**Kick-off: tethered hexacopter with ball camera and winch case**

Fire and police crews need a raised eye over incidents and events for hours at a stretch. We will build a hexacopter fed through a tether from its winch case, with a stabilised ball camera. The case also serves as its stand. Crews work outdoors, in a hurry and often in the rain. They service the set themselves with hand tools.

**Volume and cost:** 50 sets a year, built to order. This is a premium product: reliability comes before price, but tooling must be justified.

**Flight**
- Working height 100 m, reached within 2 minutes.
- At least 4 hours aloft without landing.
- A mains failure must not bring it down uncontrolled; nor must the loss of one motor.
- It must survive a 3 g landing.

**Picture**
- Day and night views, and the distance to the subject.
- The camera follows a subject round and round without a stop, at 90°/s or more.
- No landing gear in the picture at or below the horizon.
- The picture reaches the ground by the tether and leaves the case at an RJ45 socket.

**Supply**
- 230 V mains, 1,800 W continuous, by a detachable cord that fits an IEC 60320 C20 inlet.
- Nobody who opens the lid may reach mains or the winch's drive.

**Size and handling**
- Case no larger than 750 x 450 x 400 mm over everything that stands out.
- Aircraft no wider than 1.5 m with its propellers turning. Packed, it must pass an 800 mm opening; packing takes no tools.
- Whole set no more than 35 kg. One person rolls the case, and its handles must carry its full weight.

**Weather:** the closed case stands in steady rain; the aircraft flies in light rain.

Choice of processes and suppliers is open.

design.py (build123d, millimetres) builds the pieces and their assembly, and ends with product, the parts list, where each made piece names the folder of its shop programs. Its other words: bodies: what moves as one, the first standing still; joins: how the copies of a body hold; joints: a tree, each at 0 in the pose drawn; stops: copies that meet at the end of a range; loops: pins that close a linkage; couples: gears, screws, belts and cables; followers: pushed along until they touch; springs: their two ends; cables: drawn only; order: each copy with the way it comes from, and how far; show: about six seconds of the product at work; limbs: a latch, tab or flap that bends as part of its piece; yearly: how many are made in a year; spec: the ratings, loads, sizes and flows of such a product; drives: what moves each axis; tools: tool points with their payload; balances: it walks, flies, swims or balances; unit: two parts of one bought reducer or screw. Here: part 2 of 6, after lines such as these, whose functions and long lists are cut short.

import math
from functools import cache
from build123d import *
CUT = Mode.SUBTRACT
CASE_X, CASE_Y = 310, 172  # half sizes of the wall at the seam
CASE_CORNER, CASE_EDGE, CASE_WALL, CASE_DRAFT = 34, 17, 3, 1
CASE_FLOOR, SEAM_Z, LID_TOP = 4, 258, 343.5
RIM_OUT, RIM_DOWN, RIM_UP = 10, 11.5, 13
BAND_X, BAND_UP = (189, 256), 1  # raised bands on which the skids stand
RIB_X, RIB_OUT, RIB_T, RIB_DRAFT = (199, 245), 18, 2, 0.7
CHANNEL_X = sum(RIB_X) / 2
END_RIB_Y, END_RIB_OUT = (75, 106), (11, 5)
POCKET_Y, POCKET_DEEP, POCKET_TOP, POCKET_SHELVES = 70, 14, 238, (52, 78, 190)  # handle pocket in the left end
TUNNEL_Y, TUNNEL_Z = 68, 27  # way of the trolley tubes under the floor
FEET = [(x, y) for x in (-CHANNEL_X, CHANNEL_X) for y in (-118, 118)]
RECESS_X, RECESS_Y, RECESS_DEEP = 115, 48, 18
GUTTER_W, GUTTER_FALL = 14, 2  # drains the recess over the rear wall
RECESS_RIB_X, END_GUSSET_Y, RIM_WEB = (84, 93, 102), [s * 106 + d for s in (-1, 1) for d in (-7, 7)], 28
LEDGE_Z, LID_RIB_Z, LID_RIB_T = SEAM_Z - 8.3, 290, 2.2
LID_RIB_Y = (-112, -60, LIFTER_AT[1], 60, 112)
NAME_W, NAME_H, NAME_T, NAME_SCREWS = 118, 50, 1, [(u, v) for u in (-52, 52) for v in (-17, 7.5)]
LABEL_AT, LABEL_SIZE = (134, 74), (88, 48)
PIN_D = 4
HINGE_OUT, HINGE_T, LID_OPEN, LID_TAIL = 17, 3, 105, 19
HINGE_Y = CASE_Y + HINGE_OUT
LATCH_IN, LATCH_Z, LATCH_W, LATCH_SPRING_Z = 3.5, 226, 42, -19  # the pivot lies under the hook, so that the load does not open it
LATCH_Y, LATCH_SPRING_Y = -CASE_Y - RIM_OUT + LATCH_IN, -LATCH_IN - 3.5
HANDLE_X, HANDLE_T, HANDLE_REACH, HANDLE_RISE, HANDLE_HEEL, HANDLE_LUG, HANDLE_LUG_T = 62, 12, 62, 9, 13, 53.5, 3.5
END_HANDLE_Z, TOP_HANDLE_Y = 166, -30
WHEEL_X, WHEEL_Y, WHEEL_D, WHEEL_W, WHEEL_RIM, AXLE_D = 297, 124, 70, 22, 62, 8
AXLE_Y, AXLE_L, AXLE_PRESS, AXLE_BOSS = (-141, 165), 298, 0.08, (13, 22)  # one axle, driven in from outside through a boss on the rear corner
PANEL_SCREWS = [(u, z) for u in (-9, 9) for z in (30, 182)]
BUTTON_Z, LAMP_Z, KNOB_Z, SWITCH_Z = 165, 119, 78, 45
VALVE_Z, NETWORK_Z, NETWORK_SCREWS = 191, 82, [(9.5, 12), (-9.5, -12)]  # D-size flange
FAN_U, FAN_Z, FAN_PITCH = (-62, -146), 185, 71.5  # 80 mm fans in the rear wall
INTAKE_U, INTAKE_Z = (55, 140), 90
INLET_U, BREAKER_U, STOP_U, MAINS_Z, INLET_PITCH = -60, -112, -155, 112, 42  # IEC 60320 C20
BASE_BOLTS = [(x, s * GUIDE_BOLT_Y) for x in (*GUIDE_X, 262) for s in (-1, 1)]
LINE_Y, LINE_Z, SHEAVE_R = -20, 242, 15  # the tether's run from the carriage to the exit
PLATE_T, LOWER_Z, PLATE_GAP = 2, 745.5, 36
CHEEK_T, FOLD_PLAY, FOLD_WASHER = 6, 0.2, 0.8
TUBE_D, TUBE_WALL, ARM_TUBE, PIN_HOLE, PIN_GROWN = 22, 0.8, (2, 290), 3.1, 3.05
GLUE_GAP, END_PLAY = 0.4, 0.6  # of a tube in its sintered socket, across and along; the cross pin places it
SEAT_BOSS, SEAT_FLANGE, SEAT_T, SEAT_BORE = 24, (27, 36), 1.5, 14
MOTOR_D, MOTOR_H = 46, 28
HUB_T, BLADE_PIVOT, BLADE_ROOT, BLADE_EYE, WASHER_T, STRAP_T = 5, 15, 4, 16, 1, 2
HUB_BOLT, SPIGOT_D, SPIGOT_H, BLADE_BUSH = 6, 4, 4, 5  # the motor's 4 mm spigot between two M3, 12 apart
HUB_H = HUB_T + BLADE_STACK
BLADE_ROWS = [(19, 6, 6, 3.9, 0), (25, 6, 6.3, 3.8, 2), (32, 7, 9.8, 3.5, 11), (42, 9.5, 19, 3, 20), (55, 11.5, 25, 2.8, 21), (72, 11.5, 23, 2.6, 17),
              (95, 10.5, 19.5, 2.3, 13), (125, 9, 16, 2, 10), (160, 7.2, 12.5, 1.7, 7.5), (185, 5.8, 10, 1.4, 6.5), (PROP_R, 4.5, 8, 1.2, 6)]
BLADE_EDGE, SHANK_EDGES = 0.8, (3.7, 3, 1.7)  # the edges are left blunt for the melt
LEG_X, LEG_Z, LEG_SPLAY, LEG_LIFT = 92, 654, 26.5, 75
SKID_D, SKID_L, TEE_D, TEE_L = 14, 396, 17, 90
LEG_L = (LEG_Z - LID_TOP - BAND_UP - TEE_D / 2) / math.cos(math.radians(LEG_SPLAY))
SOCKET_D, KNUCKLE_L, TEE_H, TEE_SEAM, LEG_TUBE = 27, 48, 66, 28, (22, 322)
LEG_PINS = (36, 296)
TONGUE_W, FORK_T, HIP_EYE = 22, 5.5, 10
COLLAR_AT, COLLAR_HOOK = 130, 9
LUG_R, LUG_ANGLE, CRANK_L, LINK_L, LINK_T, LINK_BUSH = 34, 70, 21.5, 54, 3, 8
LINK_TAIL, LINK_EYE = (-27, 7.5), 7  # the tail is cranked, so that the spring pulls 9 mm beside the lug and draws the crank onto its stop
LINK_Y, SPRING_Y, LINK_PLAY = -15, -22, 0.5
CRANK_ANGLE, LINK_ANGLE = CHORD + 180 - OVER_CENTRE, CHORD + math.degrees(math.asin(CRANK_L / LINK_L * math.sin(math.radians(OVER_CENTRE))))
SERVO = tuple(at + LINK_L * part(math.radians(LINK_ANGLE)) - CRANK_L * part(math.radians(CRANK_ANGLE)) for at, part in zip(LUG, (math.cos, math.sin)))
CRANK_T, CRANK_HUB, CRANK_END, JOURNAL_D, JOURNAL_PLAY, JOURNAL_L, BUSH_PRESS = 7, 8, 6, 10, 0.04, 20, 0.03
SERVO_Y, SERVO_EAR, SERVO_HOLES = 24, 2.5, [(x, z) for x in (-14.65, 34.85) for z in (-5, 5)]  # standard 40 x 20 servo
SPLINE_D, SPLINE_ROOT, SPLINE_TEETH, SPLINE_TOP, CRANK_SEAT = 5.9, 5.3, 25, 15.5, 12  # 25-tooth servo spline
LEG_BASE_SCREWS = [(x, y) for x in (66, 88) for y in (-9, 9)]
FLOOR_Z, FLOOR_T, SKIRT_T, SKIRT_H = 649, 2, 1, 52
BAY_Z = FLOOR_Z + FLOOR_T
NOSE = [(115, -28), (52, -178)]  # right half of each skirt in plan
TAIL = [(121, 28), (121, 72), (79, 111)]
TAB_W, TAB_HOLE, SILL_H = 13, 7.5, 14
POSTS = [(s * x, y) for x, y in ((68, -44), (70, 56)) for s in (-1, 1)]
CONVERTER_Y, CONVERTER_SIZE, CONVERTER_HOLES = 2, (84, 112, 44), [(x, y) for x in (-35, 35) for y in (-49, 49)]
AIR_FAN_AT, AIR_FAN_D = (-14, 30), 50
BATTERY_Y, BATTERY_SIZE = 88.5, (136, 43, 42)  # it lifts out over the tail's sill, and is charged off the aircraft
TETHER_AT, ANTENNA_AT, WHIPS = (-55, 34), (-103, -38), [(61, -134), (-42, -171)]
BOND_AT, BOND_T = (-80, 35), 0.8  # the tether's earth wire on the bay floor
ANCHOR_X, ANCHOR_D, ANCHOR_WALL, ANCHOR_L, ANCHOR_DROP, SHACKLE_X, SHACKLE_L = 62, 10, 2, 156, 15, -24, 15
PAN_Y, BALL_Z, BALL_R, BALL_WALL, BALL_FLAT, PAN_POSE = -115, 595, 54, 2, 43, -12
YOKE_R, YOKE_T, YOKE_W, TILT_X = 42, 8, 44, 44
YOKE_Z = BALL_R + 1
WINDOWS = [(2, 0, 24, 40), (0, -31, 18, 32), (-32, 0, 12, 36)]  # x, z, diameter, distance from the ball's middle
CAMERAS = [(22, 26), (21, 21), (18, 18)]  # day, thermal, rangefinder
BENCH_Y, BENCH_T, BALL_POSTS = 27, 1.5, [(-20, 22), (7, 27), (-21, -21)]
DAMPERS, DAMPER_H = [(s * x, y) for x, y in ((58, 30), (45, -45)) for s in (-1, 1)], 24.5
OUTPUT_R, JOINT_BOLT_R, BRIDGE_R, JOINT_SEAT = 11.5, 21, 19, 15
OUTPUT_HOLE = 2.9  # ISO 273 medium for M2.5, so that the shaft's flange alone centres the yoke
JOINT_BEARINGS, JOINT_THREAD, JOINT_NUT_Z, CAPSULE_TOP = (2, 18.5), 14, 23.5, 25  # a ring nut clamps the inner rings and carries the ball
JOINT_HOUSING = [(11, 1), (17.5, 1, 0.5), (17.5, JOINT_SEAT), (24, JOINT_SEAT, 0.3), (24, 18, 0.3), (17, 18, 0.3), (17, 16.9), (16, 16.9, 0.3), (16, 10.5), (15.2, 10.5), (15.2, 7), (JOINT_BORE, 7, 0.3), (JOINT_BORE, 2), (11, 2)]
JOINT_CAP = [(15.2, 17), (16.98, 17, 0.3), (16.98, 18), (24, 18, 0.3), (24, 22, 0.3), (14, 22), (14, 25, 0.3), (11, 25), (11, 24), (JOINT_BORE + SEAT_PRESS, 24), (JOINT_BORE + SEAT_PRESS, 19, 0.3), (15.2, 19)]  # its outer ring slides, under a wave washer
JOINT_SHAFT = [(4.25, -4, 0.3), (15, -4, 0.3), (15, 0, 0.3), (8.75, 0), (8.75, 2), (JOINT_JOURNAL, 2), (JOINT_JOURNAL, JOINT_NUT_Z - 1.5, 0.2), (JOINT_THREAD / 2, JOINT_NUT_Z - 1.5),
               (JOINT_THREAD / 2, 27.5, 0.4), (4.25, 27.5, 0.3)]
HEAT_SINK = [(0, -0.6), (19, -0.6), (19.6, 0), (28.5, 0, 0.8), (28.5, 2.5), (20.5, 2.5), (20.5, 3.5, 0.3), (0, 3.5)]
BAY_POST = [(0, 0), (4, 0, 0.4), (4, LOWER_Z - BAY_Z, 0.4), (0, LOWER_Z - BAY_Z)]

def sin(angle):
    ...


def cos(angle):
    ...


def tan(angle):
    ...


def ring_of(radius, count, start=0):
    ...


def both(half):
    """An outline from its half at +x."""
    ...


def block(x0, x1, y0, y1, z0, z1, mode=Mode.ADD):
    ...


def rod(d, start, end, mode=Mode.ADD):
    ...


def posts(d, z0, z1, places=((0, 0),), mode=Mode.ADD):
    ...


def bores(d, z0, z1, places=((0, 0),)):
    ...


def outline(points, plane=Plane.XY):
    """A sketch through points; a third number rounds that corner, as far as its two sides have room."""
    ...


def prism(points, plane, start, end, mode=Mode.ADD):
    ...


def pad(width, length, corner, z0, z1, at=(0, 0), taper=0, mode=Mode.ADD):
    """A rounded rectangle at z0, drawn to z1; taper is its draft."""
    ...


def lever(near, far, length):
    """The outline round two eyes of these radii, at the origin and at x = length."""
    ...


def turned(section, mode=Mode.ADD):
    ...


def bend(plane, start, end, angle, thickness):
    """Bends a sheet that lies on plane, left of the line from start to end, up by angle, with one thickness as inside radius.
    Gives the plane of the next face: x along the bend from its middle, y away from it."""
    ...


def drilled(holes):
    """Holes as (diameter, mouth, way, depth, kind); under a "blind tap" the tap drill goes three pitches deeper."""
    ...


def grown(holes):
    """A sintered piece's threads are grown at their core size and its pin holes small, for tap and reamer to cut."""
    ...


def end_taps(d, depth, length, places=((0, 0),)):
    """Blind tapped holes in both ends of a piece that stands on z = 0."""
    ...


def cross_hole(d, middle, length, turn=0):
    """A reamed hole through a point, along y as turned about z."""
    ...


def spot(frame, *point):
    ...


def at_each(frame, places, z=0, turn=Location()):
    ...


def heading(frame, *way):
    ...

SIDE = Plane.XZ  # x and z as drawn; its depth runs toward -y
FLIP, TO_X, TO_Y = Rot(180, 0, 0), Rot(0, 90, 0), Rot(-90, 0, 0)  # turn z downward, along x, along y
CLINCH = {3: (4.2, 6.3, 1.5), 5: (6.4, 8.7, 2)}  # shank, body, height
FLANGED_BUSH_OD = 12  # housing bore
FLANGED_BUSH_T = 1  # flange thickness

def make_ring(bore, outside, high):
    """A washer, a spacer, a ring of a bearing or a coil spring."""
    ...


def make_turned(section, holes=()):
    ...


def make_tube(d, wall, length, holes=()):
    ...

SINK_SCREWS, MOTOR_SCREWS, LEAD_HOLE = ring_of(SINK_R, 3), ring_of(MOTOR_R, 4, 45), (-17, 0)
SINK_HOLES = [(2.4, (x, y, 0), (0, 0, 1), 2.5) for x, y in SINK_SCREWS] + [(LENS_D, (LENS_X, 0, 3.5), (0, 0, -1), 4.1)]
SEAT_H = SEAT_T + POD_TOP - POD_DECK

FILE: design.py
def seat_outlines():
    return [both([(x / 2, -y / 2, corner), (x / 2, y / 2, corner)]) for x, y, corner in ((*SEAT_FLANGE, 6), (SEAT_BOSS, SEAT_BOSS, 3))]


def make_motor_seat():
    """Its square boss reaches through the pod's deck, so that the motor's screws clamp metal alone; its flange takes the thrust"""
    flange, boss = seat_outlines()
    with BuildPart() as seat:
        prism(flange, Plane.XY, 0, SEAT_T)
        prism(boss, Plane.XY, SEAT_T, SEAT_H)
        bores(3.4, 0, SEAT_H, MOTOR_SCREWS)
        bores(SEAT_BORE, 0, SEAT_H)
    return seat.part


def make_heat_sink():
    with BuildPart() as sink:
        turned(HEAT_SINK)
        drilled(SINK_HOLES)
    return sink.part


def make_speed_controller():
    with BuildPart() as controller:
        posts(39, 0, 4)
        for y in (-7, 7):
            rod(7, (0, y, 7), (14, y, 7))  # capacitors
        block(-18, -12, -7, 7, 4, 7)  # terminals
    return controller.part


def make_motor_stator():
    with BuildPart() as stator:
        turned([(4.1, 0), (22, 0, 1), (22, 4.5), (8, 4.5), (8, 6), (19.5, 6), (19.5, 8), (20.5, 8), (20.5, 22), (19.5, 22), (19.5, 23), (4.1, 23)])
        with PolarLocations(16, 12, 15):
            with Locations((0, 0, 15)):
                Box(10, 1.6, 18, mode=CUT)  # between the coils
        bores(3, 0, 4.5, MOTOR_SCREWS)
    return stator.part


HUB_BOLTS, BLADE_PIVOTS = [(0, s * HUB_BOLT) for s in (-1, 1)], [(s * BLADE_PIVOT, 0) for s in (1, -1)]


def make_motor_bell():
    r = MOTOR_D / 2
    with BuildPart() as bell:
        turned([(0, 0.5), (4, 0.5), (4, 23.3), (20.8, 23.3), (20.8, 5), (r, 5), (r, 19), (r - 0.4, 19.4), (r, 19.8), (r, MOTOR_H, 1.2), (0, MOTOR_H)])
        turned([(0, MOTOR_H), (SPIGOT_D / 2 - 0.005, MOTOR_H), (SPIGOT_D / 2 - 0.005, MOTOR_H + SPIGOT_H, 0.4), (0, MOTOR_H + SPIGOT_H)])
        bores(7, 23, MOTOR_H, ring_of(16, 6, 30))  # air windows of its fan
        bores(3, MOTOR_H - 4, MOTOR_H, HUB_BOLTS)
    return bell.part


def hub_outline():
    return both([(6.5, -9.5, 3), (BLADE_PIVOT + 5.5, -5, 4.5), (BLADE_PIVOT + 5.5, 5, 4.5), (6.5, 9.5, 3)])


def boss_outline():
    return both([(6.5, -9, 2), (6.5, 9, 2)])


def make_prop_hub():
    """Its reamed bore centres it on the motor's spigot; the boss stops the blades' fold."""
    with BuildPart() as hub:
        prism(hub_outline(), Plane.XY, 0, HUB_T)
        prism(boss_outline(), Plane.XY, HUB_T, HUB_H)
        bores(SPIGOT_D, 0, HUB_H)
        bores(3.4, 0, HUB_H, HUB_BOLTS)
        bores(3, 0, HUB_T, BLADE_PIVOTS)
    return hub.part


def make_prop_strap():
    with BuildPart() as strap:
        prism(hub_outline(), Plane.XY, 0, STRAP_T)
        bores(3.2, 0, STRAP_T, HUB_BOLTS + BLADE_PIVOTS)
    return strap.part


def blade_point(row, hand, along, up):
    """A point of a section: along from 0 at the leading edge to 1 at the trailing edge, up from the chord."""
    radius, ahead, behind, _, pitch = row
    y = ahead - along * (ahead + behind)
    return Vector(radius - BLADE_PIVOT, hand * y * cos(pitch), BLADE_ROOT / 2 + y * sin(pitch) + up)


def make_blade(hand):
    """hand 1 turns anticlockwise seen from above. The pivot is the origin; at 8000 rpm the eye bears on its steel bush with 37 MPa."""
    with BuildPart() as blade:
        sections = []
        for k, row in enumerate(BLADE_ROWS):
            edge, camber = SHANK_EDGES[k] if k < 3 else BLADE_EDGE, 0.02 * (row[1] + row[2]) * (k > 2)
            shape = ((0, 0), (0.12, 0.72), (0.35, 1), (0.7, 0.62), (1, 0))
            upper, lower = ([blade_point(row, hand, u, way * (edge + (row[3] - edge) * f) / 2 + camber * f) for u, f in shape] for way in (1, -1))
            steps = [u for u, _ in shape]
            sections.append(Face(Wire([Edge.make_spline(upper, parameters=steps), Edge.make_line(upper[-1], lower[-1]), Edge.make_spline(lower, parameters=steps), Edge.make_line(lower[0], upper[0])])))
        loft(sections)
        posts(BLADE_EYE, 0, BLADE_ROOT)
        bores(BLADE_BUSH + 0.1, 0, BLADE_ROOT)
    return blade.part


def make_left_blade():
    return make_blade(1)


def make_right_blade():
    return make_blade(-1)


# ================================================================ legs
LEG_TUBE_HOLES = [cross_hole(PIN_HOLE, (0, 0, LEG_TUBE[1] - z), TUBE_D) for z in LEG_PINS]
KNUCKLE_LUG = (LUG_R * sin(LUG_ANGLE - LEG_SPLAY), -LUG_R * cos(LUG_ANGLE - LEG_SPLAY))
LUG_NUT = Pos(KNUCKLE_LUG[0], TONGUE_W / 2 - 2.5, KNUCKLE_LUG[1]) * TO_Y
FORK_HALF, SPINE_HALF = TONGUE_W / 2 + FOLD_PLAY + FORK_T, 12.2
CRANK_AT = (SERVO[0] - LEG_X, SERVO[1] - LEG_Z)
CRANK_WALL = (SERVO_Y - CRANK_SEAT - JOURNAL_L + FLANGED_BUSH_T, SERVO_Y - CRANK_SEAT - FLANGED_BUSH_T)
LEG_BASE_HOLES = [cross_hole(5, (0, 0, 0), 2 * FORK_HALF), cross_hole(FLANGED_BUSH_OD - BUSH_PRESS, (CRANK_AT[0], sum(CRANK_WALL) / 2, CRANK_AT[1]), CRANK_WALL[1] - CRANK_WALL[0])]
KNUCKLE_HOLES = [cross_hole(5.1, (0, 0, 0), TONGUE_W), cross_hole(5, (KNUCKLE_LUG[0], 0, KNUCKLE_LUG[1]), -2 * LINK_Y), cross_hole(PIN_HOLE, (0, 0, -LEG_PINS[0]), SOCKET_D)]
TEE_HOLES = [cross_hole(PIN_HOLE, (0, 0, LEG_L - LEG_PINS[1]), SOCKET_D)]


def make_leg_base():
    """Hangs under the lower plate, and carries the pivot, the crank's two bushes and the servo. The pivot is the origin."""
    top, (x, z), gap = LOWER_Z - LEG_Z, CRANK_AT, FORK_HALF - FORK_T
    with BuildPart() as base:
        prism([(-32, top), (2, top), (2, top - 11), (-13, top - 14, 3), (-13, z - 16, 3), (8, z - 30, 6), (8, 0), (-10, 0), (-32, z - 18, 12)], SIDE, -SPINE_HALF, SPINE_HALF)
        prism([(-7, -HIP_EYE, HIP_EYE), (HIP_EYE, -HIP_EYE, HIP_EYE), (HIP_EYE, z - 31, 3), (-20, z - 31, 4)], SIDE, -FORK_HALF, FORK_HALF)  # fork
        prism([(-14, z - 30), (8, z - 30), (x + 4, z - 19, 6), (x + 39, z - 11, 3), (x + 39, z + 11, 3), (-14, z + 17)], SIDE, -CRANK_WALL[1], -CRANK_WALL[0])
        for u in sorted({u for u, _ in SERVO_HOLES}):
            block(x + u - 4, x + u + 4, CRANK_WALL[1], SERVO_Y - SERVO_EAR, z - 9, z + 9)  # the servo lies open between these posts
        flank = Plane(Pos(x, 0, z) * SIDE.location * Rot(0, 0, CRANK_ANGLE + math.degrees(math.asin((CRANK_HUB - CRANK_END) / CRANK_L))))
        prism([(11, -CRANK_HUB), (24, -CRANK_HUB), (31, -CRANK_HUB - 5), (31, -19), (11, -19, 2)], flank, 0, -LINK_Y - LINK_PLAY)  # the crank's stop
        prism([(-22, -12), (-22, -8.5), (13, 34.5), (30, 34.5), (30, -12)], SIDE, -gap, gap, CUT)
        prism([(-27, top - 16, 2), (-18, top - 16, 2), (-18, z - 18, 2), (-13, z - 26, 2), (-22, z - 26, 2), (-27, z - 16, 2)], SIDE, -20, 20, CUT)  # lightening
        prism([(x + 13, z - 10, 3), (x + 29, z - 7, 3), (x + 29, z + 7, 3), (x + 13, z + 8, 3)], SIDE, -20, 20, CUT)
        for u, v in SERVO_HOLES:
            rod(2.3, (x + u, SERVO_Y - 11, z + v), (x + u, SERVO_Y, z + v), CUT)
        bores(2.3, top - 10, top, [(u - LEG_X, v) for u, v in LEG_BASE_SCREWS])
        drilled(LEG_BASE_HOLES)
    return base.part


def make_leg_knuckle():
    """A 3 g landing puts 560 N on its lug."""
    x, z = KNUCKLE_LUG
    with BuildPart() as knuckle:
        turned([(0, -16), (9, -16), (SOCKET_D / 2, -21), (SOCKET_D / 2, -KNUCKLE_L, 1), (0, -KNUCKLE_L)])
        prism(lever(HIP_EYE, 8, LUG_R), Plane(SIDE.location * Rot(0, 0, LUG_ANGLE - LEG_SPLAY - 90)), -TONGUE_W / 2, TONGUE_W / 2)
        prism([(-7, 0), (x, z), (x, z - 7), (7, -40), (-7, -24)], SIDE, -TONGUE_W / 2, TONGUE_W / 2)
        rod(15, (x, 0, z), (x, LINK_Y, z))
        prism(ring_of(8.4 / 2 / cos(30), 6), Plane(LUG_NUT), 0, 3, CUT)  # holds the lug's nut
        bores(TUBE_D + GLUE_GAP, -KNUCKLE_L, END_PLAY - LEG_TUBE[0])
        drilled(grown(KNUCKLE_HOLES))
    return knuckle.part


def make_leg_tube():
    return make_tube(TUBE_D, TUBE_WALL, LEG_TUBE[1] - LEG_TUBE[0], LEG_TUBE_HOLES)


def make_skid():
    return make_tube(SKID_D, TUBE_WALL, SKID_L)


def make_skid_tee():
    seat = LEG_L - LEG_TUBE[1]
    with BuildPart() as tee:
        turned([(0, 0), (7.5, 0), (SOCKET_D / 2 - 0.5, 13), (SOCKET_D / 2 - 0.5, TEE_H - 8), (SOCKET_D / 2 + 1.5, TEE_H - 7), (SOCKET_D / 2 + 1.5, TEE_H - 1), (SOCKET_D / 2 - 1, TEE_H), (0, TEE_H)])
        rod(TEE_D, (0, -TEE_L / 2, 0), (0, TEE_L / 2, 0))
        rod(SKID_D + GLUE_GAP, (0, -TEE_L, 0), (0, TEE_L, 0), CUT)
        turned([(SOCKET_D / 2, TEE_SEAM - 1), (SOCKET_D / 2, TEE_SEAM + 1), (SOCKET_D / 2 - 1, TEE_SEAM)], CUT)
        bores(TUBE_D + GLUE_GAP, seat - END_PLAY, TEE_H)
        drilled(grown(TEE_HOLES))
    return tee.part


BUFFER_D, BUFFER_GRIP = 25, 13


def make_skid_buffer():
    with BuildPart() as buffer:
        revolve(outline([(0, 8), (BUFFER_D / 2, 8, 11), (BUFFER_D / 2, -10, 6), (9.5, -10), (9.5, -BUFFER_GRIP), (0, -BUFFER_GRIP)], SIDE), Axis.Z)
        bores(SKID_D - 0.3, -BUFFER_GRIP, 0)
    return buffer.part


COLLAR_EAR, COLLAR_HOLES = -16.5, [(TUBE_D, (0, 0, 4), (0, 0, -1), 8, "ream")]


def make_spring_collar():
    with BuildPart() as collar:
        posts(SOCKET_D, -4, 4)
        prism([(-10, 4), (COLLAR_EAR - 4, 4, 3.5), (COLLAR_EAR - 4, -4, 3.5), (-10, -4)], SIDE, -4.5, 4.5)
        prism([(10, 3), (18, 3, 2.9), (18, -3, 2.9), (10, -3)], SIDE, -3, 3)
        rod(8, (COLLAR_HOOK, -5, 0), (COLLAR_HOOK, SPRING_Y + 1, 0))
        drilled(COLLAR_HOLES)
        block(-25, 0, -0.6, 0.6, -5, 5, CUT)
        rod(3.4, (COLLAR_EAR, -6, 0), (COLLAR_EAR, 6, 0), CUT)
        rod(4, (COLLAR_HOOK, SPRING_Y + 1, 0), (COLLAR_HOOK, SPRING_Y + 7, 0), CUT)  # heat-set insert
    return collar.part


LINK_HOLES = [(3, (*LINK_TAIL, LINK_T), (0, 0, -1), LINK_T, "tap"), *[(LINK_BUSH, (x, 0, LINK_T), (0, 0, -1), LINK_T, "ream") for x in (0, LINK_L)]]


def make_leg_link():
    """The eye on the leg is the origin; its tail takes the spring."""
    with BuildPart() as link:
        with BuildSketch():
            with Locations((LINK_L / 2, 0)):
                SlotCenterToCenter(LINK_L, 2 * LINK_EYE)
            SlotCenterPoint(Vector(LINK_TAIL) / 2, LINK_TAIL, 8)
        extrude(amount=LINK_T)
        drilled(LINK_HOLES)
    return link.part


def make_servo_case():
    """The output is the z axis, the ears' underside z = 0."""
    with BuildPart() as case:
        pad(40.4, 20, 1, -26.7, 10, (10.1, 0))
        pad(54.5, 20, 1.6, 0, SERVO_EAR, (10.1, 0))
        posts(13, 10, 11.6)
        bores(6, 2, 11.6)
        bores(3.2, 0, SERVO_EAR, SERVO_HOLES)
    return case.part


SPLINE_DEEP, HORN_SEAT = SPLINE_TOP - CRANK_SEAT, 7


def spline(play=0):
    return [p for pair in zip(ring_of(SPLINE_D / 2 + play, SPLINE_TEETH), ring_of(SPLINE_ROOT / 2 + play, SPLINE_TEETH, 180 / SPLINE_TEETH)) for p in pair]


def make_servo_spline():
    with BuildPart() as shaft:
        posts(SPLINE_D, 2.1, CRANK_SEAT - 0.3)
        prism(spline(-0.02), Plane.XY, CRANK_SEAT - 0.3, SPLINE_TOP)
        bores(3, SPLINE_TOP - 6, SPLINE_TOP)
    return shaft.part


def crank_outline():
    return lever(CRANK_HUB, CRANK_END, CRANK_L)


def make_servo_crank():
    """Its journal runs in two bushes of the leg base, which take the link's load at 18 MPa in a 3 g landing; the servo's spline passes torque alone"""
    top = JOURNAL_L + CRANK_T
    with BuildPart() as crank:
        posts(JOURNAL_D - JOURNAL_PLAY, 0, JOURNAL_L)
        prism(crank_outline(), Plane.XY, JOURNAL_L, top)
        prism(spline(), Plane.XY, 0, SPLINE_DEEP, CUT)
        bores(3.4, 0, top)
        bores(6, HORN_SEAT, top)
        bores(5, JOURNAL_L, top, [(CRANK_L, 0)])
    return crank.part


def make_leg_spring(length):
    with BuildPart() as spring:
        rod(7, (9, 0, 0), (length - 9, 0, 0))
        rod(5.6, (9.7, 0, 0), (length - 9.7, 0, 0), CUT)
        for x, way in ((0, 1), (length, -1)):
            posts(5.5, -0.35, 0.35, [(x + way * 0.05, 0)])
            block(x + way * 2, x + way * 9.3, -0.35, 0.35, -0.35, 0.35)
            bores(4.1, -1, 1, [(x + way * 0.05, 0)])
    return spring.part


# ================================================================ bay
def tab_holes(a, b, apart, part):
    """Two screws in the tab of the skirt's face, this part of the way from a to b."""
    along = (Vector(b) - Vector(a)).normalized()
    middle = Vector(a) + (Vector(b) - Vector(a)) * part + Vector(along.Y, -along.X) * TAB_HOLE
    return [tuple(middle + along * d)[:2] for d in (-apart / 2, apart / 2)]


NOSE_SCREWS = [(s * x, y) for x, y in tab_holes(*NOSE, 36, 0.42) for s in (-1, 1)]
TAIL_SCREWS = [(s * x, y) for x, y in tab_holes(TAIL[2], TAIL[1], 18, 0.5) for s in (-1, 1)]
DAMPERS_AT = [(x, y + PAN_Y) for x, y in DAMPERS]
FLOOR_NUTS = [(-ANCHOR_X, 0), (ANCHOR_X, 0), *WHIPS]
STRAP_Y = BATTERY_SIZE[1] / 2


def make_skirt(half, tab_face, screws):
    """A strip that stands on the floor, bent round the corners of half and their mirror images; two of its faces have a tab."""
    corners = [Vector(p) for p in both(half)]
    ways = [(b - a).normalized() for a, b in zip(corners, corners[1:])]
    turns = [0, *(a.get_angle(b) for a, b in zip(ways, ways[1:])), 0]
    foot = 2 * SKIRT_T
    with BuildPart() as skirt:
        for k, way in enumerate(ways):
            start, end = foot * tan(turns[k] / 2), (corners[k + 1] - corners[k]).length - foot * tan(turns[k + 1] / 2)
            face = Plane(corners[k], x_dir=way, z_dir=(way.Y, -way.X, 0))
            edge = [(start, 0), (end, 0), (end, SKIRT_H), (start, SKIRT_H)]
            if k in (tab_face, len(ways) - 1 - tab_face):
                places = sorted(u for u, _, w in (face.to_local_coords(Vector(p)) for p in screws) if abs(w - TAB_HOLE) < 0.1)
                a, b = places[0] - 7, places[1] + 7
                edge[1:1] = [(a - 1.5, 0), (a - 1.5, foot + 1), (a, foot + 1), (a, foot), (b, foot), (b, foot + 1), (b + 1.5, foot + 1), (b + 1.5, 0)]
                tab = bend(face, (a, foot), (b, foot), 90, SKIRT_T)
                prism(both([((b - a) / 2, 0), ((b - a) / 2, TAB_W - foot, 3)]), tab, 0, SKIRT_T)
            prism(edge, face, 0, SKIRT_T)
            if turns[k + 1]:
                bend(face, (end, 0), (end, SKIRT_H), turns[k + 1], SKIRT_T)
        bores(CLINCH[3][0], 0, SKIRT_T, screws)
    return skirt.part


def make_nose_skirt():
    return make_skirt(NOSE, 0, NOSE_SCREWS)


def make_tail_skirt():
    with BuildPart() as skirt:
        add(make_skirt([(-x, y) for x, y in TAIL], 1, TAIL_SCREWS))
        prism(both([(BATTERY_SIZE[0] / 2 + 2, SILL_H, 3), (BATTERY_SIZE[0] / 2 + 2, SKIRT_H)]), SIDE, -TAIL[2][1], SKIRT_T - TAIL[2][1], CUT)  # for the battery
    return skirt.part


def make_bay_floor():
    with BuildPart() as floor:
        prism(both([(*NOSE[1], 2), (*NOSE[0], 2), (72, NOSE[0][1] + 2, 5), (72, TAIL[0][1] - 2, 5), *[(*p, 2) for p in TAIL]]), Plane.XY, 0, FLOOR_T)
        bores(2 * BALL_R + 8, 0, FLOOR_T, [(0, PAN_Y)])  # room for the gimbal to sway on its dampers
        bores(AIR_FAN_D, 0, FLOOR_T, [AIR_FAN_AT])
        bores(16.2, 0, FLOOR_T, [TETHER_AT])
        bores(26, 0, FLOOR_T, [(-98, 48), (98, 48), (-40, BATTERY_Y), (40, BATTERY_Y)])  # lightening
        bores(4.5, 0, FLOOR_T, POSTS)
        bores(3.4, 0, FLOOR_T, NOSE_SCREWS + TAIL_SCREWS + DAMPERS_AT + [(x, y + CONVERTER_Y) for x, y in CONVERTER_HOLES])
        pad(22, 2.6, 1, 0, FLOOR_T, (0, BATTERY_Y - STRAP_Y - 0.8), mode=CUT)  # the battery's strap
        bores(CLINCH[3][0], 0, FLOOR_T, [*FLOOR_NUTS, BOND_AT])
        bores(CLINCH[5][0], 0, FLOOR_T, [ANTENNA_AT])
    return floor.part


POST_HOLES = end_taps(4, 9.5, LOWER_Z - BAY_Z)


def make_bay_post():
    return make_turned(BAY_POST, POST_HOLES)


def make_air_converter():
    x, y, z = CONVERTER_SIZE
    fan = [(AIR_FAN_AT[0], AIR_FAN_AT[1] - CONVERTER_Y)]
    with BuildPart() as converter:
        pad(x, y, 3, 0, z)
        for u in range(-30, 31, 10):
            block(u - 3, u + 3, -y, y, z - 12, z, CUT)  # fins
        bores(AIR_FAN_D - 2, 0, 10, fan)
        posts(20, 1, 10, fan)
        with Locations(*[Pos(*fan[0]) * Rot(0, 0, a) * Pos(16, 0, 5) * Rot(35, 0, 0) for a in range(0, 360, 60)]):
            Box(14, 11, 1)  # its fan
        bores(3, 0, 8, CONVERTER_HOLES)
    return converter.part


def make_battery_strap():
    with BuildPart() as strap:
        block(-10, 10, -STRAP_Y - 1.2, STRAP_Y + SKIRT_T + 1.2, -FLOOR_T - 1.2, BATTERY_SIZE[2] + 1.2)
        fillet(strap.edges().filter_by(Axis.X), 1.2)
        block(-10, 10, -STRAP_Y, STRAP_Y + SKIRT_T, -FLOOR_T, BATTERY_SIZE[2], CUT)
    return strap.part


ANCHOR_HOLES = [(3.4, (0, -ANCHOR_D / 2, ANCHOR_L / 2 + x), (0, 1, 0), ANCHOR_D) for x in (-ANCHOR_X, ANCHOR_X)]
SHACKLE_PINS = (SHACKLE_X - 3.5, SHACKLE_X + 3.5)  # they keep the shackle from sliding
ANCHOR_HOLES += [(PIN_HOLE, (-ANCHOR_D / 2, 0, ANCHOR_L / 2 + x), (1, 0, 0), ANCHOR_D) for x in SHACKLE_PINS]


def make_anchor_bar():
    """Takes the tether's pull near the middle of the aircraft."""
    return make_tube(ANCHOR_D, ANCHOR_WALL, ANCHOR_L, ANCHOR_HOLES)


def make_shackle():
    """Hangs on the bar, which runs along x through the origin."""
    r = ANCHOR_D / 2
    with BuildPart() as shackle:
        for grow, mode in ((2.6, Mode.ADD), (0.1, CUT)):
            with BuildSketch(Plane.YZ):
                with Locations((0, -SHACKLE_L / 2)):
                    SlotCenterToCenter(SHACKLE_L, 2 * (r + grow), rotation=90)
            extrude(amount=1.5, both=True, mode=mode)
    return shackle.part


def make_antenna():
    with BuildPart() as antenna:
        posts(5, 0, 5)
        turned([(0, 0), (4.5, 0), (4.5, -9), (0, -9)])
        with Locations(Pos(0, 0, -9) * Rot(0, 8, 0)):
            Sphere(5)
            Cone(3, 4.9, 100, align=(Align.CENTER, Align.CENTER, Align.MAX))
            with Locations((0, 0, -100)):
                Sphere(3.05)
    return antenna.part


def make_whip():
    with BuildPart() as whip:
        turned([(0, 4), (1.5, 4), (1.5, 0), (3, 0), (3, -5), (1.2, -6), (1.2, -20, 0.5), (0, -20)])
    return whip.part


# ================================================================ gimbal
OUTPUT_BOLTS, JOINT_BOLTS, BRIDGE_BOLTS = ring_of(OUTPUT_R, 4, 45), ring_of(JOINT_BOLT_R, 4, 45), ring_of(BRIDGE_R, 2, 90)
JOINT_LEAD = (-15.6, 0)  # where the phase leads leave the cap
HOUSING_HOLES = [(2.7, (x, y, 18), (0, 0, -1), 3) for x, y in JOINT_BOLTS]
CAP_HOLES = [(d, (x, y, 22), (0, 0, -1), 4, "tap") for d, places in ((2.5, JOINT_BOLTS), (2, BRIDGE_BOLTS)) for x, y in places] + [(2.5, (*JOINT_LEAD, 22), (0, 0, -1), 5)]
SHAFT_HOLES = [(2.5, (x, y, -4), (0, 0, 1), 4, "tap") for x, y in OUTPUT_BOLTS]


def make_joint_housing():
    return make_turned(JOINT_HOUSING, HOUSING_HOLES)


def make_joint_cap():
    return make_turned(JOINT_CAP, CAP_HOLES)


def make_joint_shaft():
    return make_turned(JOINT_SHAFT, SHAFT_HOLES)


def make_gimbal_stator():
    with BuildPart() as stator:
        turned([(11, 8.5), (14.8, 8.5, 0.5), (14.8, 10.5), (15.98, 10.5), (15.98, 15.5), (14.8, 15.5), (14.8, 17.5, 0.5), (11, 17.5), (10.5, 15.5), (10.5, 10.5)])
        with PolarLocations(12, 12):
            with Locations((0, 0, 13)):
                Box(3.4, 1, 10, mode=CUT)  # between the coils
    return stator.part


def make_gimbal_rotor():
    """Magnets on a sleeve that spaces the two inner rings."""
    return make_turned([(7.52, 7), (8.75, 7), (8.75, 9.5), (10.1, 9.5), (10.1, 16.5), (8.75, 16.5), (8.75, JOINT_BEARINGS[1]), (7.52, JOINT_BEARINGS[1])])


def make_joint_nut():
    with BuildPart() as nut:
        add(make_ring(JOINT_THREAD, 17.5, 4))
        block(-10, 10, -1, 1, 3, 4, CUT)  # for the key
    return nut.part


def make_encoder_ring():
    return make_turned([(8.78, 25.3), (10.5, 25.3), (10.5, 27.5), (8.78, 27.5)])


def make_encoder_reader():
    with BuildPart() as reader:
        block(-4, 4, 11, 15, 25.3, 28)
    return reader.part


def make_capsule_body():
    return make_turned([(0, 7), (4.22, 7), (4.22, 23), (2.3, 23), (2.3, 16), (0, 16)])


def make_capsule_stub():
    return make_turned([(0, 16.1), (2.25, 16.1), (2.25, CAPSULE_TOP), (0, CAPSULE_TOP)])


def make_encoder_bridge():
    """Holds the encoder's reader and the still end of the slip ring."""
    with BuildPart() as bridge:
        prism(both([(23, 22), (23, 24), (16.6, 24), (16.6, 30, 1)]), Plane.YZ, -4.5, 4.5)
        block(-5, 5, -15.1, 15.1, 21, 28, CUT)
        posts(7.6, CAPSULE_TOP - 1.7, 28)
        bores(4.6, 23, 31)
        block(-0.9, 0.9, 0, 17, 27.9, 31, CUT)  # the ring's wires turn inside the shaft, and leave by this slot
        block(-0.9, 0.9, 0, 5, CAPSULE_TOP + 1, 31, CUT)
        bores(2.3, 21, 25, BRIDGE_BOLTS)
    return bridge.part


def make_damper():
    with BuildPart() as damper:
        turned([(0, 0), (6, 0), (6, 5), (4.5, 8), (4.5, DAMPER_H - 8), (6, DAMPER_H - 5), (6, DAMPER_H), (0, DAMPER_H)])
        bores(3, 0, 7)
        bores(3, DAMPER_H - 7, DAMPER_H)
    return damper.part


GIMBAL_BOX_AT, GIMBAL_BOX = (0, 40), (50, 24, 12)


def make_gimbal_plate():
    (x0, y0), (x1, y1) = DAMPERS[1], DAMPERS[3]
    with BuildPart() as plate:
        prism(both([(x1 + 8, y1 - 8, 7), (x1 - 6, -6, 20), (x0 + 10, y0 - 4, 6), (x0 + 4, y0 + 9, 6), (28, 53, 3)]), Plane.XY, 0, BENCH_T)
        bores(35.3, 0, BENCH_T)
        bores(2.7, 0, BENCH_T, JOINT_BOLTS)
        bores(3.4, 0, BENCH_T, DAMPERS)
        bores(20, 0, BENCH_T, [(0, -38)])
    return plate.part


YOKE_OUT, YOKE_HUB = BALL_R + 0.5, 31
CLIP_R, CLIP_L, CLIP_BARB = 18.4, 7, 0.7  # three clips hold the cap
CLIPS = [Rot(0, 0, angle) for angle in (0, 120, 240)]

def make_yoke():
    """A disc under the pan joint, and one arm down to the tilt joint. The ball's middle is the origin."""
    top = YOKE_Z + YOKE_T
    with BuildPart() as yoke:
        prism([(TILT_X - 16, YOKE_Z), (TILT_X, YOKE_Z, 6), (TILT_X, 0), (60, 0), (60, top), (TILT_X - 16, top)], SIDE, -YOKE_W / 2, YOKE_W / 2)
        posts(2 * YOKE_OUT, -1, top, mode=Mode.INTERSECT)
        with Locations(Pos(TILT_X, 0, 0) * TO_X):
            Cone(YOKE_HUB, 21, YOKE_OUT - TILT_X, align=(Align.CENTER, Align.CENTER, Align.MIN))
        turned([(0, YOKE_Z), (YOKE_R, YOKE_Z, 2), (YOKE_R, top), (17, top), (17, top + 2), (15.1, top + 2), (15.1, top), (0, top)])
        bores(OUTPUT_HOLE, YOKE_Z, top, OUTPUT_BOLTS)
        bores(5, YOKE_Z, YOKE_Z + 4, OUTPUT_BOLTS)
        bores(10, YOKE_Z + 2, top)
        with Locations(TO_X):
            bores(30.2, TILT_X, TILT_X + 4)
            bores(32, TILT_X + 8, 60)
            bores(10, TILT_X, 60)
            bores(OUTPUT_HOLE, TILT_X, 60, OUTPUT_BOLTS)
        for clip in CLIPS:
            with Locations(Pos(YOKE_OUT, 0, 0) * TO_X * clip):
                block(CLIP_R - 1.8, CLIP_R + 0.2, -3.3, 3.3, -CLIP_L - 0.4, 0, CUT)
                block(CLIP_R, CLIP_R + 1.2, -3.3, 3.3, -CLIP_L - 0.4, 2.1 - CLIP_L, CUT)
        rod(1.6, (YOKE_OUT + 1 - CLIP_L, 0, -CLIP_R), (YOKE_OUT + 1 - CLIP_L, 0, -YOKE_HUB), CUT)  # a wire through here frees the lowest clip
        with BuildLine(SIDE):
            FilletPolyline((0, YOKE_Z + 4.3), (TILT_X + 6.6, YOKE_Z + 4.3), (TILT_X + 6.6, 0), radius=9)
        with BuildSketch(Plane((0, 0, YOKE_Z + 4.3), x_dir=(0, 1, 0), z_dir=(1, 0, 0))):
            SlotOverall(8.5, 3.6)
        sweep(mode=CUT)  # way for the loom and its flat plug
    return yoke.part


def make_yoke_cap():
    with BuildPart() as cap:
        with BuildSketch(SIDE):
            with BuildLine():
                ThreePointArc((0, 3.4), (11, 2.7), (20.5, 0.9))
                Polyline((20.5, 0.9), (20.5, 0), (15.9, 0), (15.9, -2.5), (14.7, -2.5), (14.7, 0.8), (0, 1.8), (0, 3.4))
            make_face()
        revolve(axis=Axis.Z)
        for clip in CLIPS:
            prism([(CLIP_R - 1, 0.4), (CLIP_R - 1, -CLIP_L), (CLIP_R - 0.2, -CLIP_L), (CLIP_R + CLIP_BARB, 1.5 - CLIP_L), (CLIP_R + CLIP_BARB, 2 - CLIP_L), (CLIP_R, 2 - CLIP_L), (CLIP_R, 0.4)], Plane(clip * SIDE.location), -3, 3)
    return cap.part


BENCH_X = TILT_X - JOINT_SEAT  # the face on which the tilt housing sits
IMU_AT, BENCH_WAYS = (0, BENCH_Y + BENCH_T, -15), [(-17, 0), (19, 0)]
BALL_BOARD_AT, BALL_BOARD, BALL_BOARD_FEET = (7, BENCH_Y + BENCH_T, 6), (36, 26, 10), 2.5
CAMERA_BOLTS = [[(x + d, z) for d in (-6, 6)] for x, z, _, _ in WINDOWS]


def make_camera_bench():
    turn = 2 * BENCH_T
    with BuildPart() as bench:
        back = Plane((0, BENCH_Y + BENCH_T, 0), x_dir=(1, 0, 0), z_dir=(0, -1, 0))
        edge = BENCH_X + BENCH_T - turn
        prism([(edge, -20), (edge, 20), (12, 33, 4), (-24, 29, 4), (-41, 8, 4), (-41, -8, 4), (-24, -28, 4), (-10, -40, 4), (10, -40, 4)], back, 0, BENCH_T)
        side = bend(back, (edge, -20), (edge, 20), 90, BENCH_T)
        reach = BENCH_Y + BENCH_T - turn
        prism(both([(20, 0), (24, reach - 10, 8), (24, reach + 24, 16)]), side, 0, BENCH_T)
        with Locations(TO_X):
            bores(35.3, 20, 40)
            bores(2.7, 20, 40, JOINT_BOLTS)
        with Locations(SIDE):
            bores(2.4, -40, -20, BALL_POSTS + [p for pair in CAMERA_BOLTS for p in pair])
        with BuildSketch(back):
            with Locations(*BENCH_WAYS):
                RectangleRounded(8, 18, 2)  # the leads pass with their plugs
        extrude(amount=BENCH_T, mode=CUT)
    return bench.part


def make_ball_board():
    wide, high, thick = BALL_BOARD
    with BuildPart() as board:
        pad(wide, high, 3, BALL_BOARD_FEET, thick)
        posts(5, 0, BALL_BOARD_FEET, [(-15, -10), (-15, 10), (4, 10), (15, -10)])
    return board.part


def make_camera(k):
    """Day camera, thermal camera or rangefinder; it looks along z from its back at z = 0."""
    (wide, high), (_, _, window, front) = CAMERAS[k], WINDOWS[k]
    length = BENCH_Y + front - 3.5
    with BuildPart() as camera:
        pad(wide, high, 3, 0, length - 14)
        turned([(0, 1), (window / 2 - 2, 1), (window / 2 - 2, length, 0.5), (window / 2 - 3.5, length), (window / 2 - 4, length - 1), (0, length - 1)])
        bores(2, 0, 6, [(-6, 0), (6, 0)])
    return camera.part


@cache
def ball_shell():
    with BuildPart() as ball:
        Sphere(BALL_R, rotation=(0, 90, 0))
        block(BALL_FLAT, 60, -60, 60, -60, 60, CUT)
    with BuildPart() as room:
        Sphere(BALL_R - BALL_WALL, rotation=(0, 90, 0))
        block(BALL_FLAT - BALL_WALL, 60, -60, 60, -60, 60, CUT)
    return ball.part, room.part


def make_ball_front():
    skin, room = ball_shell()
    with BuildPart() as front:
        add(skin)
        add(room, mode=CUT)
        block(-60, 60, 0, 60, -60, 60, CUT)
        with BuildPart() as inside:
            with Locations(SIDE):
                posts(6, -BENCH_Y, 60, BALL_POSTS)
                for x, z, d, depth in WINDOWS:
                    posts(d + 3.4, depth - 3, 60, [(x, z)])
            Sphere(BALL_R - 1, mode=Mode.INTERSECT)
        with Locations(SIDE):
            bores(1.8, -BENCH_Y, -BENCH_Y + 9, BALL_POSTS)
            for x, z, d, depth in WINDOWS:
                bores(d + 0.2, depth - 1.5, 60, [(x, z)])
                bores(d - 2.5, depth - 4, 60, [(x, z)])
        rod(35.4, (30, 0, 0), (60, 0, 0), CUT)
    return front.part


def make_ball_back():
    skin, room = ball_shell()
    seat = BENCH_Y + BENCH_T
    with BuildPart() as back:
        add(skin)
        add(room, mode=CUT)
        block(-60, 60, -60, 0, -60, 60, CUT)
        with BuildPart():  # the lip that locates the front half
            with Locations(SIDE):
                posts(2 * BALL_R - 2, -3, -0.5)
                posts(2 * (BALL_R - BALL_WALL) - 0.6, -1, 2.5)
                bores(2 * (BALL_R - BALL_WALL) - 3, -3, 3)
            block(BALL_FLAT - BALL_WALL - 2, 60, -60, 60, -60, 60, CUT)
        with BuildPart():
            with Locations(SIDE):
                posts(7.5, -60, -seat, BALL_POSTS)
            Sphere(BALL_R - 1, mode=Mode.INTERSECT)
        with Locations(SIDE):
            bores(2.4, -60, -seat, BALL_POSTS)
            bores(4.8, -60, -seat - 2, BALL_POSTS)
        rod(35.4, (30, 0, 0), (60, 0, 0), CUT)
    return back.part


def make_window(k):
    with BuildPart() as window:
        posts(WINDOWS[k][2], 0, 1.5)
    return window.part


# ================================================================ case
FRONT, RIGHT, REAR, LEFT = 0, 90, 180, 270


def half_size(side):
    return CASE_Y if side in (FRONT, REAR) else CASE_X


def wall(side, u, z, out=0):
    """A place on the body's drafted wall: u to the right as one faces it, z high, and its own z outward."""
    return Rot(0, 0, side) * Pos(0, -half_size(side), SEAM_Z) * Rot(90 + CASE_DRAFT, 0, 0) * Pos(u, (z - SEAM_Z) / cos(CASE_DRAFT), out)


def tub(inset, end):
    """The drafted shape of body or lid, from the seam to its closed end."""
    way = math.copysign(1, end - SEAM_Z)
    with BuildPart() as shape:
        pad(2 * (CASE_X - inset), 2 * (CASE_Y - inset), CASE_CORNER - inset, SEAM_Z, end - way * inset, taper=CASE_DRAFT)
        fillet(shape.edges().group_by(Axis.Z)[-1 if way > 0 else 0], CASE_EDGE - inset)
    return shape.part


def banded_tub(end):
    with BuildPart() as shape:
        add(tub(-BAND_UP, end))
        for x0, x1 in ((-400, -BAND_X[1]), (-BAND_X[0], BAND_X[0]), (BAND_X[1], 400)):
            block(x0, x1, -200, 200, -10, 400, CUT)
        add(tub(0, end))
    return shape.part


def rim_pad(out, z0, z1, taper=0, mode=Mode.ADD):
    pad(2 * (CASE_X + out), 2 * (CASE_Y + out), CASE_CORNER + out, z0, z1, taper=taper, mode=mode)


def rim(high):
    """The flange at the seam; its far face slopes so that the slides let go."""
    rim_pad(RIM_OUT, SEAM_Z, SEAM_Z + high)
    with BuildPart() as slope:
        rim_pad(RIM_OUT, SEAM_Z + high, SEAM_Z + high + math.copysign(0.6, high), taper=87)
    add(slope.part)


def rib(side, u, profile, thick=RIB_T):
    """An upright rib from its profile (out from the wall at the seam, z), with draft toward its outer edge."""
    far = max(p[0] for p in profile)
    slab = Solid.extrude(outline([(-p[0], *p[1:]) for p in profile], Plane.YZ.offset(-5)), (10, 0, 0))
    wedge = Solid.extrude(outline(both([(thick / 2, -far - 0.01), (thick / 2 + 55 * tan(RIB_DRAFT), 55 - far)])), (0, 0, 400))
    return Rot(0, 0, side) * Pos(u, -half_size(side), 0) * (slab & wedge).solid()


def shelf(side, half, z, inner, far, u=0, thick=RIB_T):
    """A level rib, with the same draft."""
    root = thick / 2 + (far - inner) * tan(RIB_DRAFT)
    section = outline([(-far, -thick / 2), (-far, thick / 2), (-inner, root), (-inner, -root)], Plane.YZ.offset(-half))
    return Rot(0, 0, side) * Pos(u, -half_size(side), z) * Solid.extrude(section, (2 * half, 0, 0))


def rim_web(hand):
    """Runs from the rim out to the latch's inner rib."""
    plan = outline([(hand * (RIB_X[0] - RIM_WEB), 0.5 - CASE_Y - RIM_OUT), (hand * RIB_X[0], 0.5 - CASE_Y - RIM_OUT), (hand * RIB_X[0], 1 - CASE_Y - RIB_OUT)])
    return (shelf(FRONT, RIB_X[0], SEAM_Z - 4.5, 0, RIB_OUT) & Solid.extrude(plan, (0, 0, SEAM_Z))).solid()


def under_hollows(grow):
    """The trolley's tunnel and the wheel wells, each larger by grow."""
    with BuildPart() as shape:
        prism(both([(TUNNEL_Y + grow + 1, -2), (TUNNEL_Y + grow, TUNNEL_Z + grow)]), Plane.YZ, -340, 340)
        for s in (-1, 1):
            pad(110 + 2 * grow, WHEEL_W + 4 + 2 * grow, 2 + grow, -2, WHEEL_D + 5 + grow, (WHEEL_X + 18, s * WHEEL_Y), taper=0.7)
    return shape.part


def hollows(grow):
    """Those and the handle's pocket."""
    with BuildPart() as shape:
        floor = spot(wall(LEFT, 0, POCKET_TOP, -grow - POCKET_DEEP), 0, 0, 0)
        sections = []
        for z in (-2, POCKET_TOP + grow):
            x, wide = floor[0] + (POCKET_TOP - z) * tan(CASE_DRAFT), POCKET_Y + grow + (POCKET_TOP - z) * tan(0.6)
            rise = (z > 0) * 2
            sections.append(Face(Wire.make_polygon([(x, -wide, z), (x, wide, z), (x - 40, wide + 1.5, z + rise), (x - 40, -wide - 1.5, z + rise)])))
        loft(sections, ruled=True)
        add(under_hollows(grow))
    return shape.part


@cache
def body_room():
    with BuildPart() as room:
        add(tub(CASE_WALL, CASE_FLOOR))
        add(hollows(CASE_WALL), mode=CUT)
        with BuildPart():  # the groove outside the tongue
            rim_pad(RIM_OUT - 2.8, SEAM_Z, LEDGE_Z, 1.5)
            rim_pad(4.9, LEDGE_Z, SEAM_Z, 1.5, CUT)
        rim_pad(2.3, SEAM_Z, LEDGE_Z, 1.5)
    return room.part


POCKET = wall(LEFT, 0, END_HANDLE_Z, HANDLE_RISE - POCKET_DEEP)
NAME_PLATE = Pos(0, -CASE_Y - RIM_OUT, SEAM_Z - NAME_H / 2) * SIDE.location
LATCH_SEAT = [wall(FRONT, s * CHANNEL_X, LATCH_Z + LATCH_SPRING_Z, BAND_UP) for s in (-1, 1)]
AIR_WAYS = [(u, FAN_Z) for u in FAN_U] + [(u, INTAKE_Z) for u in INTAKE_U]
FAN_SCREWS = [(u * FAN_PITCH / 2, v * FAN_PITCH / 2) for u in (-1, 1) for v in (-1, 1)]


def wall_hole(d, side, u, z):
    frame = wall(side, u, z, 1.5)
    return d, spot(frame, 0, 0, 0), heading(frame, 0, 0, -1), CASE_WALL + 2


def pin_hole(d, mouth, way, depth):
    return d, mouth, way, depth, "ream"


def rib_holes(y, z, d, places):
    """One hole in line through the two ribs of each channel."""
    return [pin_hole(d, (s * (places[1] + 2), y, z), (-s, 0, 0), places[1] - places[0] + 4) for s in (-1, 1)]


AXLE_END = Pos(WHEEL_X, AXLE_Y[1], WHEEL_D / 2) * TO_Y
BODY_HOLES = [
    *[wall_hole(d, FRONT, -CHANNEL_X, z) for d, z in ((16.2, BUTTON_Z), (8, LAMP_Z), (20, KNOB_Z), (16.2, SWITCH_Z))],
    *[wall_hole(3.2, FRONT, u - CHANNEL_X, z) for u, z in PANEL_SCREWS],
    wall_hole(16.2, FRONT, 0, VALVE_Z), wall_hole(24, FRONT, CHANNEL_X, NETWORK_Z),
    *[wall_hole(3.2, FRONT, CHANNEL_X + u, NETWORK_Z + v) for u, v in NETWORK_SCREWS],
    *[(1.7, spot(NAME_PLATE, *p, 0), (0, 1, 0), 8) for p in NAME_SCREWS],
    *[wall_hole(5.2, REAR, u + a, z + b) for u, z in AIR_WAYS for a, b in FAN_SCREWS],
    *[wall_hole(3.2, REAR, INLET_U + s * INLET_PITCH / 2, MAINS_Z) for s in (-1, 1)],
    *[wall_hole(16.2, REAR, u, MAINS_Z) for u in (BREAKER_U, STOP_U)],
    *[(5.5, (x, y, TUNNEL_Z), (0, 0, 1), CASE_WALL) for x, y in BASE_BOLTS],
    (8, (0, 0, 0), (0, 0, 1), TUNNEL_Z + CASE_WALL),  # takes the sprue away
    *[(6, (0, s * 110, CASE_FLOOR), (0, 0, 1), CASE_WALL) for s in (-1, 1)],  # drains
    *rib_holes(LATCH_Y, LATCH_Z, PIN_D, RIB_X), *rib_holes(HINGE_Y, SEAM_Z, PIN_D, RIB_X),
    *[pin_hole(PIN_D, spot(POCKET, s * (HANDLE_LUG - 2), 0, 0), (0, -s, 0), 25) for s in (-1, 1)],
    *[pin_hole(AXLE_D - AXLE_PRESS, (WHEEL_X, y, WHEEL_D / 2), (0, -1, 0), deep) for y, deep in ((AXLE_Y[1], 59), (18 - WHEEL_Y, 36))],
]


def axle_pilot():
    with BuildPart() as pilot:
        with Locations(AXLE_END):
            Cone(AXLE_D / 2 - 0.9, AXLE_D / 2 - 0.5, AXLE_BOSS[1], align=(Align.CENTER, Align.CENTER, Align.MAX))
    return pilot.part


@cache
def body_moulding():
    foot, lug = 24, END_HANDLE_Z
    front = [(-6, foot - 2), (RIB_OUT - 2, foot + 17), (RIB_OUT, SEAM_Z), (-6, SEAM_Z)]
    rear = [(-6, foot - 2), (RIB_OUT - 4, foot + 17), (RIB_OUT - 2, SEAM_Z - 20), (RIB_OUT + 5, SEAM_Z - 8), (RIB_OUT + 5, SEAM_Z + 6, 6), (RIM_OUT + 1, SEAM_Z + 6, 6), (RIM_OUT + 1, SEAM_Z), (-6, SEAM_Z)]
    ends = [(LEFT, END_RIB_Y[0], END_RIB_OUT[0]), (LEFT, END_RIB_Y[1], END_RIB_OUT[1]), (RIGHT, END_RIB_Y[0], END_RIB_OUT[0])]
    with BuildPart() as body:
        add(banded_tub(CASE_FLOOR))
        rim(-RIM_DOWN)
        add([rib(side, s * x, profile, thick) for side, profile, thick in ((FRONT, front, RIB_T), (REAR, rear, HINGE_T)) for x in RIB_X for s in (-1, 1)]
            + [rib(side, s * y, [(-6, foot), (out - 3, foot + 17), (out, SEAM_Z - 9), (-6, SEAM_Z - 9)]) for side, y, out in ends for s in (-1, 1)])
        add([rim_web(s) for s in (-1, 1)])
        add([shelf(REAR, RIB_X[1] - CHANNEL_X, SEAM_Z - LID_TAIL + HINGE_T / 2, -1.5, RIM_OUT, s * CHANNEL_X, HINGE_T) for s in (-1, 1)])  # the lid's stops
        add(hollows(0), mode=CUT)
        add([rib(LEFT, s * HANDLE_LUG, [(-POCKET_DEEP - 3, lug - 12), (1, lug - 7, 4), (1, POCKET_SHELVES[2] - 0.5), (-POCKET_DEEP - 3, POCKET_SHELVES[2])], HANDLE_LUG_T) for s in (-1, 1)]
            + [rib(FRONT, s * (NAME_W / 2 - 1), [(-3, SEAM_Z - NAME_H), (RIM_OUT, SEAM_Z - NAME_H + 0.3), (RIM_OUT, SEAM_Z - 9), (-3, SEAM_Z - 9)]) for s in (-1, 1)])
        add([shelf(LEFT, POCKET_Y + 3, z, -POCKET_DEEP - 5, -1.3 - (POCKET_SHELVES[2] - z) * tan(CASE_DRAFT)) for z in POCKET_SHELVES] + [shelf(FRONT, NAME_W / 2 - 1, SEAM_Z - NAME_H + 1.5, -3, RIM_OUT)])
        with Locations(*at_each(NAME_PLATE, NAME_SCREWS, -RIM_OUT - 2)):
            Cone(2.25, 2.1, RIM_OUT + 2, align=(Align.CENTER, Align.CENTER, Align.MIN))  # bosses behind the name plate
        with Locations(wall(FRONT, *LABEL_AT)):
            Box(*LABEL_SIZE, 1.4)  # raised field for the label
        with Locations(AXLE_END):
            Cone(AXLE_BOSS[0] / 2 + 0.4, AXLE_BOSS[0] / 2, AXLE_BOSS[1], align=(Align.CENTER, Align.CENTER, Align.MAX))
        add(axle_pilot(), mode=CUT)
        posts(30, 0, CASE_FLOOR, FEET)
        bores(25, 0, CASE_FLOOR - BAND_UP, FEET)
        with Locations(*LATCH_SEAT):
            posts(3.4, -1, 2.5)  # pegs for the latches' springs
        add(body_room(), mode=CUT)
        with BuildPart():  # the tongue that presses the gasket
            rim_pad(4.9 - (SEAM_Z - LEDGE_Z) * tan(1.5), SEAM_Z, SEAM_Z + 4.2, 1.5)
            rim_pad(2.3, SEAM_Z, SEAM_Z + 4.2, -1.5, CUT)
        with BuildSketch(SIDE.offset(12 - CASE_Y)):  # air slots and the inlet's window
            for u, z in AIR_WAYS:
                for k in range(-3, 4):
                    with Locations((9 * k - u, z)):
                        Rectangle(5, 72 - 3 * k * k)
            with Locations((-INLET_U, MAINS_Z)):
                Rectangle(32, 26)
        extrude(amount=-15, mode=CUT)
    return body.part


def make_case_body():
    with BuildPart() as body:
        add(body_moulding())
        drilled(BODY_HOLES)
    return body.part


RECESS_Z = LID_TOP - RECESS_DEEP
EXIT_SCREWS = ring_of(20, 3, 30)
EXIT_HOLES = [(3, (x, y, 0), (0, 0, 1), 7, "blind tap") for x, y in EXIT_SCREWS] + [(2.5, (0, 26, 2.5), (0, -1, 0), 19)]  # the last drains the horn
LID_LUG_X = (RIB_X[0] + HINGE_T + 1, RIB_X[1] - HINGE_T - 1)
TOP_LUG_X = [s * x for s in (-1, 1) for x in (HANDLE_LUG, 2 * HANDLE_X - HANDLE_LUG)]
LID_HOLES = [(20, (0, LINE_Y, LID_TOP + BAND_UP), (0, 0, -1), RECESS_DEEP + BAND_UP + CASE_WALL), *rib_holes(HINGE_Y, SEAM_Z, PIN_D + 0.2, LID_LUG_X),
             *[(3.2, (x, y + LINE_Y, RECESS_Z), (0, 0, -1), CASE_WALL + 1) for x, y in EXIT_SCREWS],
             *[pin_hole(PIN_D, (s * (HANDLE_LUG - 2), TOP_HANDLE_Y, RECESS_Z + HANDLE_RISE), (s, 0, 0), 22) for s in (-1, 1)]]


def recess(grow, mode):
    pad(2 * (RECESS_X + grow), 2 * (RECESS_Y + grow), 22 + grow, LID_TOP + 2, RECESS_Z - grow, taper=4, mode=mode)


def gutter(grow):
    sections = []
    for y, floor in ((RECESS_Y - 8, RECESS_Z - grow), (CASE_Y + 1, RECESS_Z - grow - GUTTER_FALL)):
        half = GUTTER_W / 2 + grow
        sections.append(outline(both([(half, floor), (half + 30 * tan(4), floor + 30)]), SIDE.offset(-y)).outer_wire())
    return Solid.make_loft(sections, ruled=True)


@cache
def lid_room():
    with BuildPart() as room:
        add(tub(CASE_WALL, LID_TOP))
        recess(CASE_WALL, CUT)
        add(gutter(CASE_WALL), mode=CUT)
        section = both([(LID_RIB_T / 2, LID_RIB_Z), (LID_RIB_T / 2 + (LID_TOP - LID_RIB_Z) * tan(0.5), LID_TOP)])
        for plane, places, half in ((SIDE, TOP_LUG_X, CASE_Y), (Plane.YZ, LID_RIB_Y, max(TOP_LUG_X))):  # a grid of ribs carries the handle
            for at in places:
                prism([(at + u, z) for u, z in section], plane, -half, half, CUT)
        with BuildPart():  # the gasket's groove
            rim_pad(RIM_OUT - 2.8, SEAM_Z, SEAM_Z + 10, 1)
            rim_pad(-0.2, SEAM_Z, SEAM_Z + 10, -1, CUT)
    return room.part
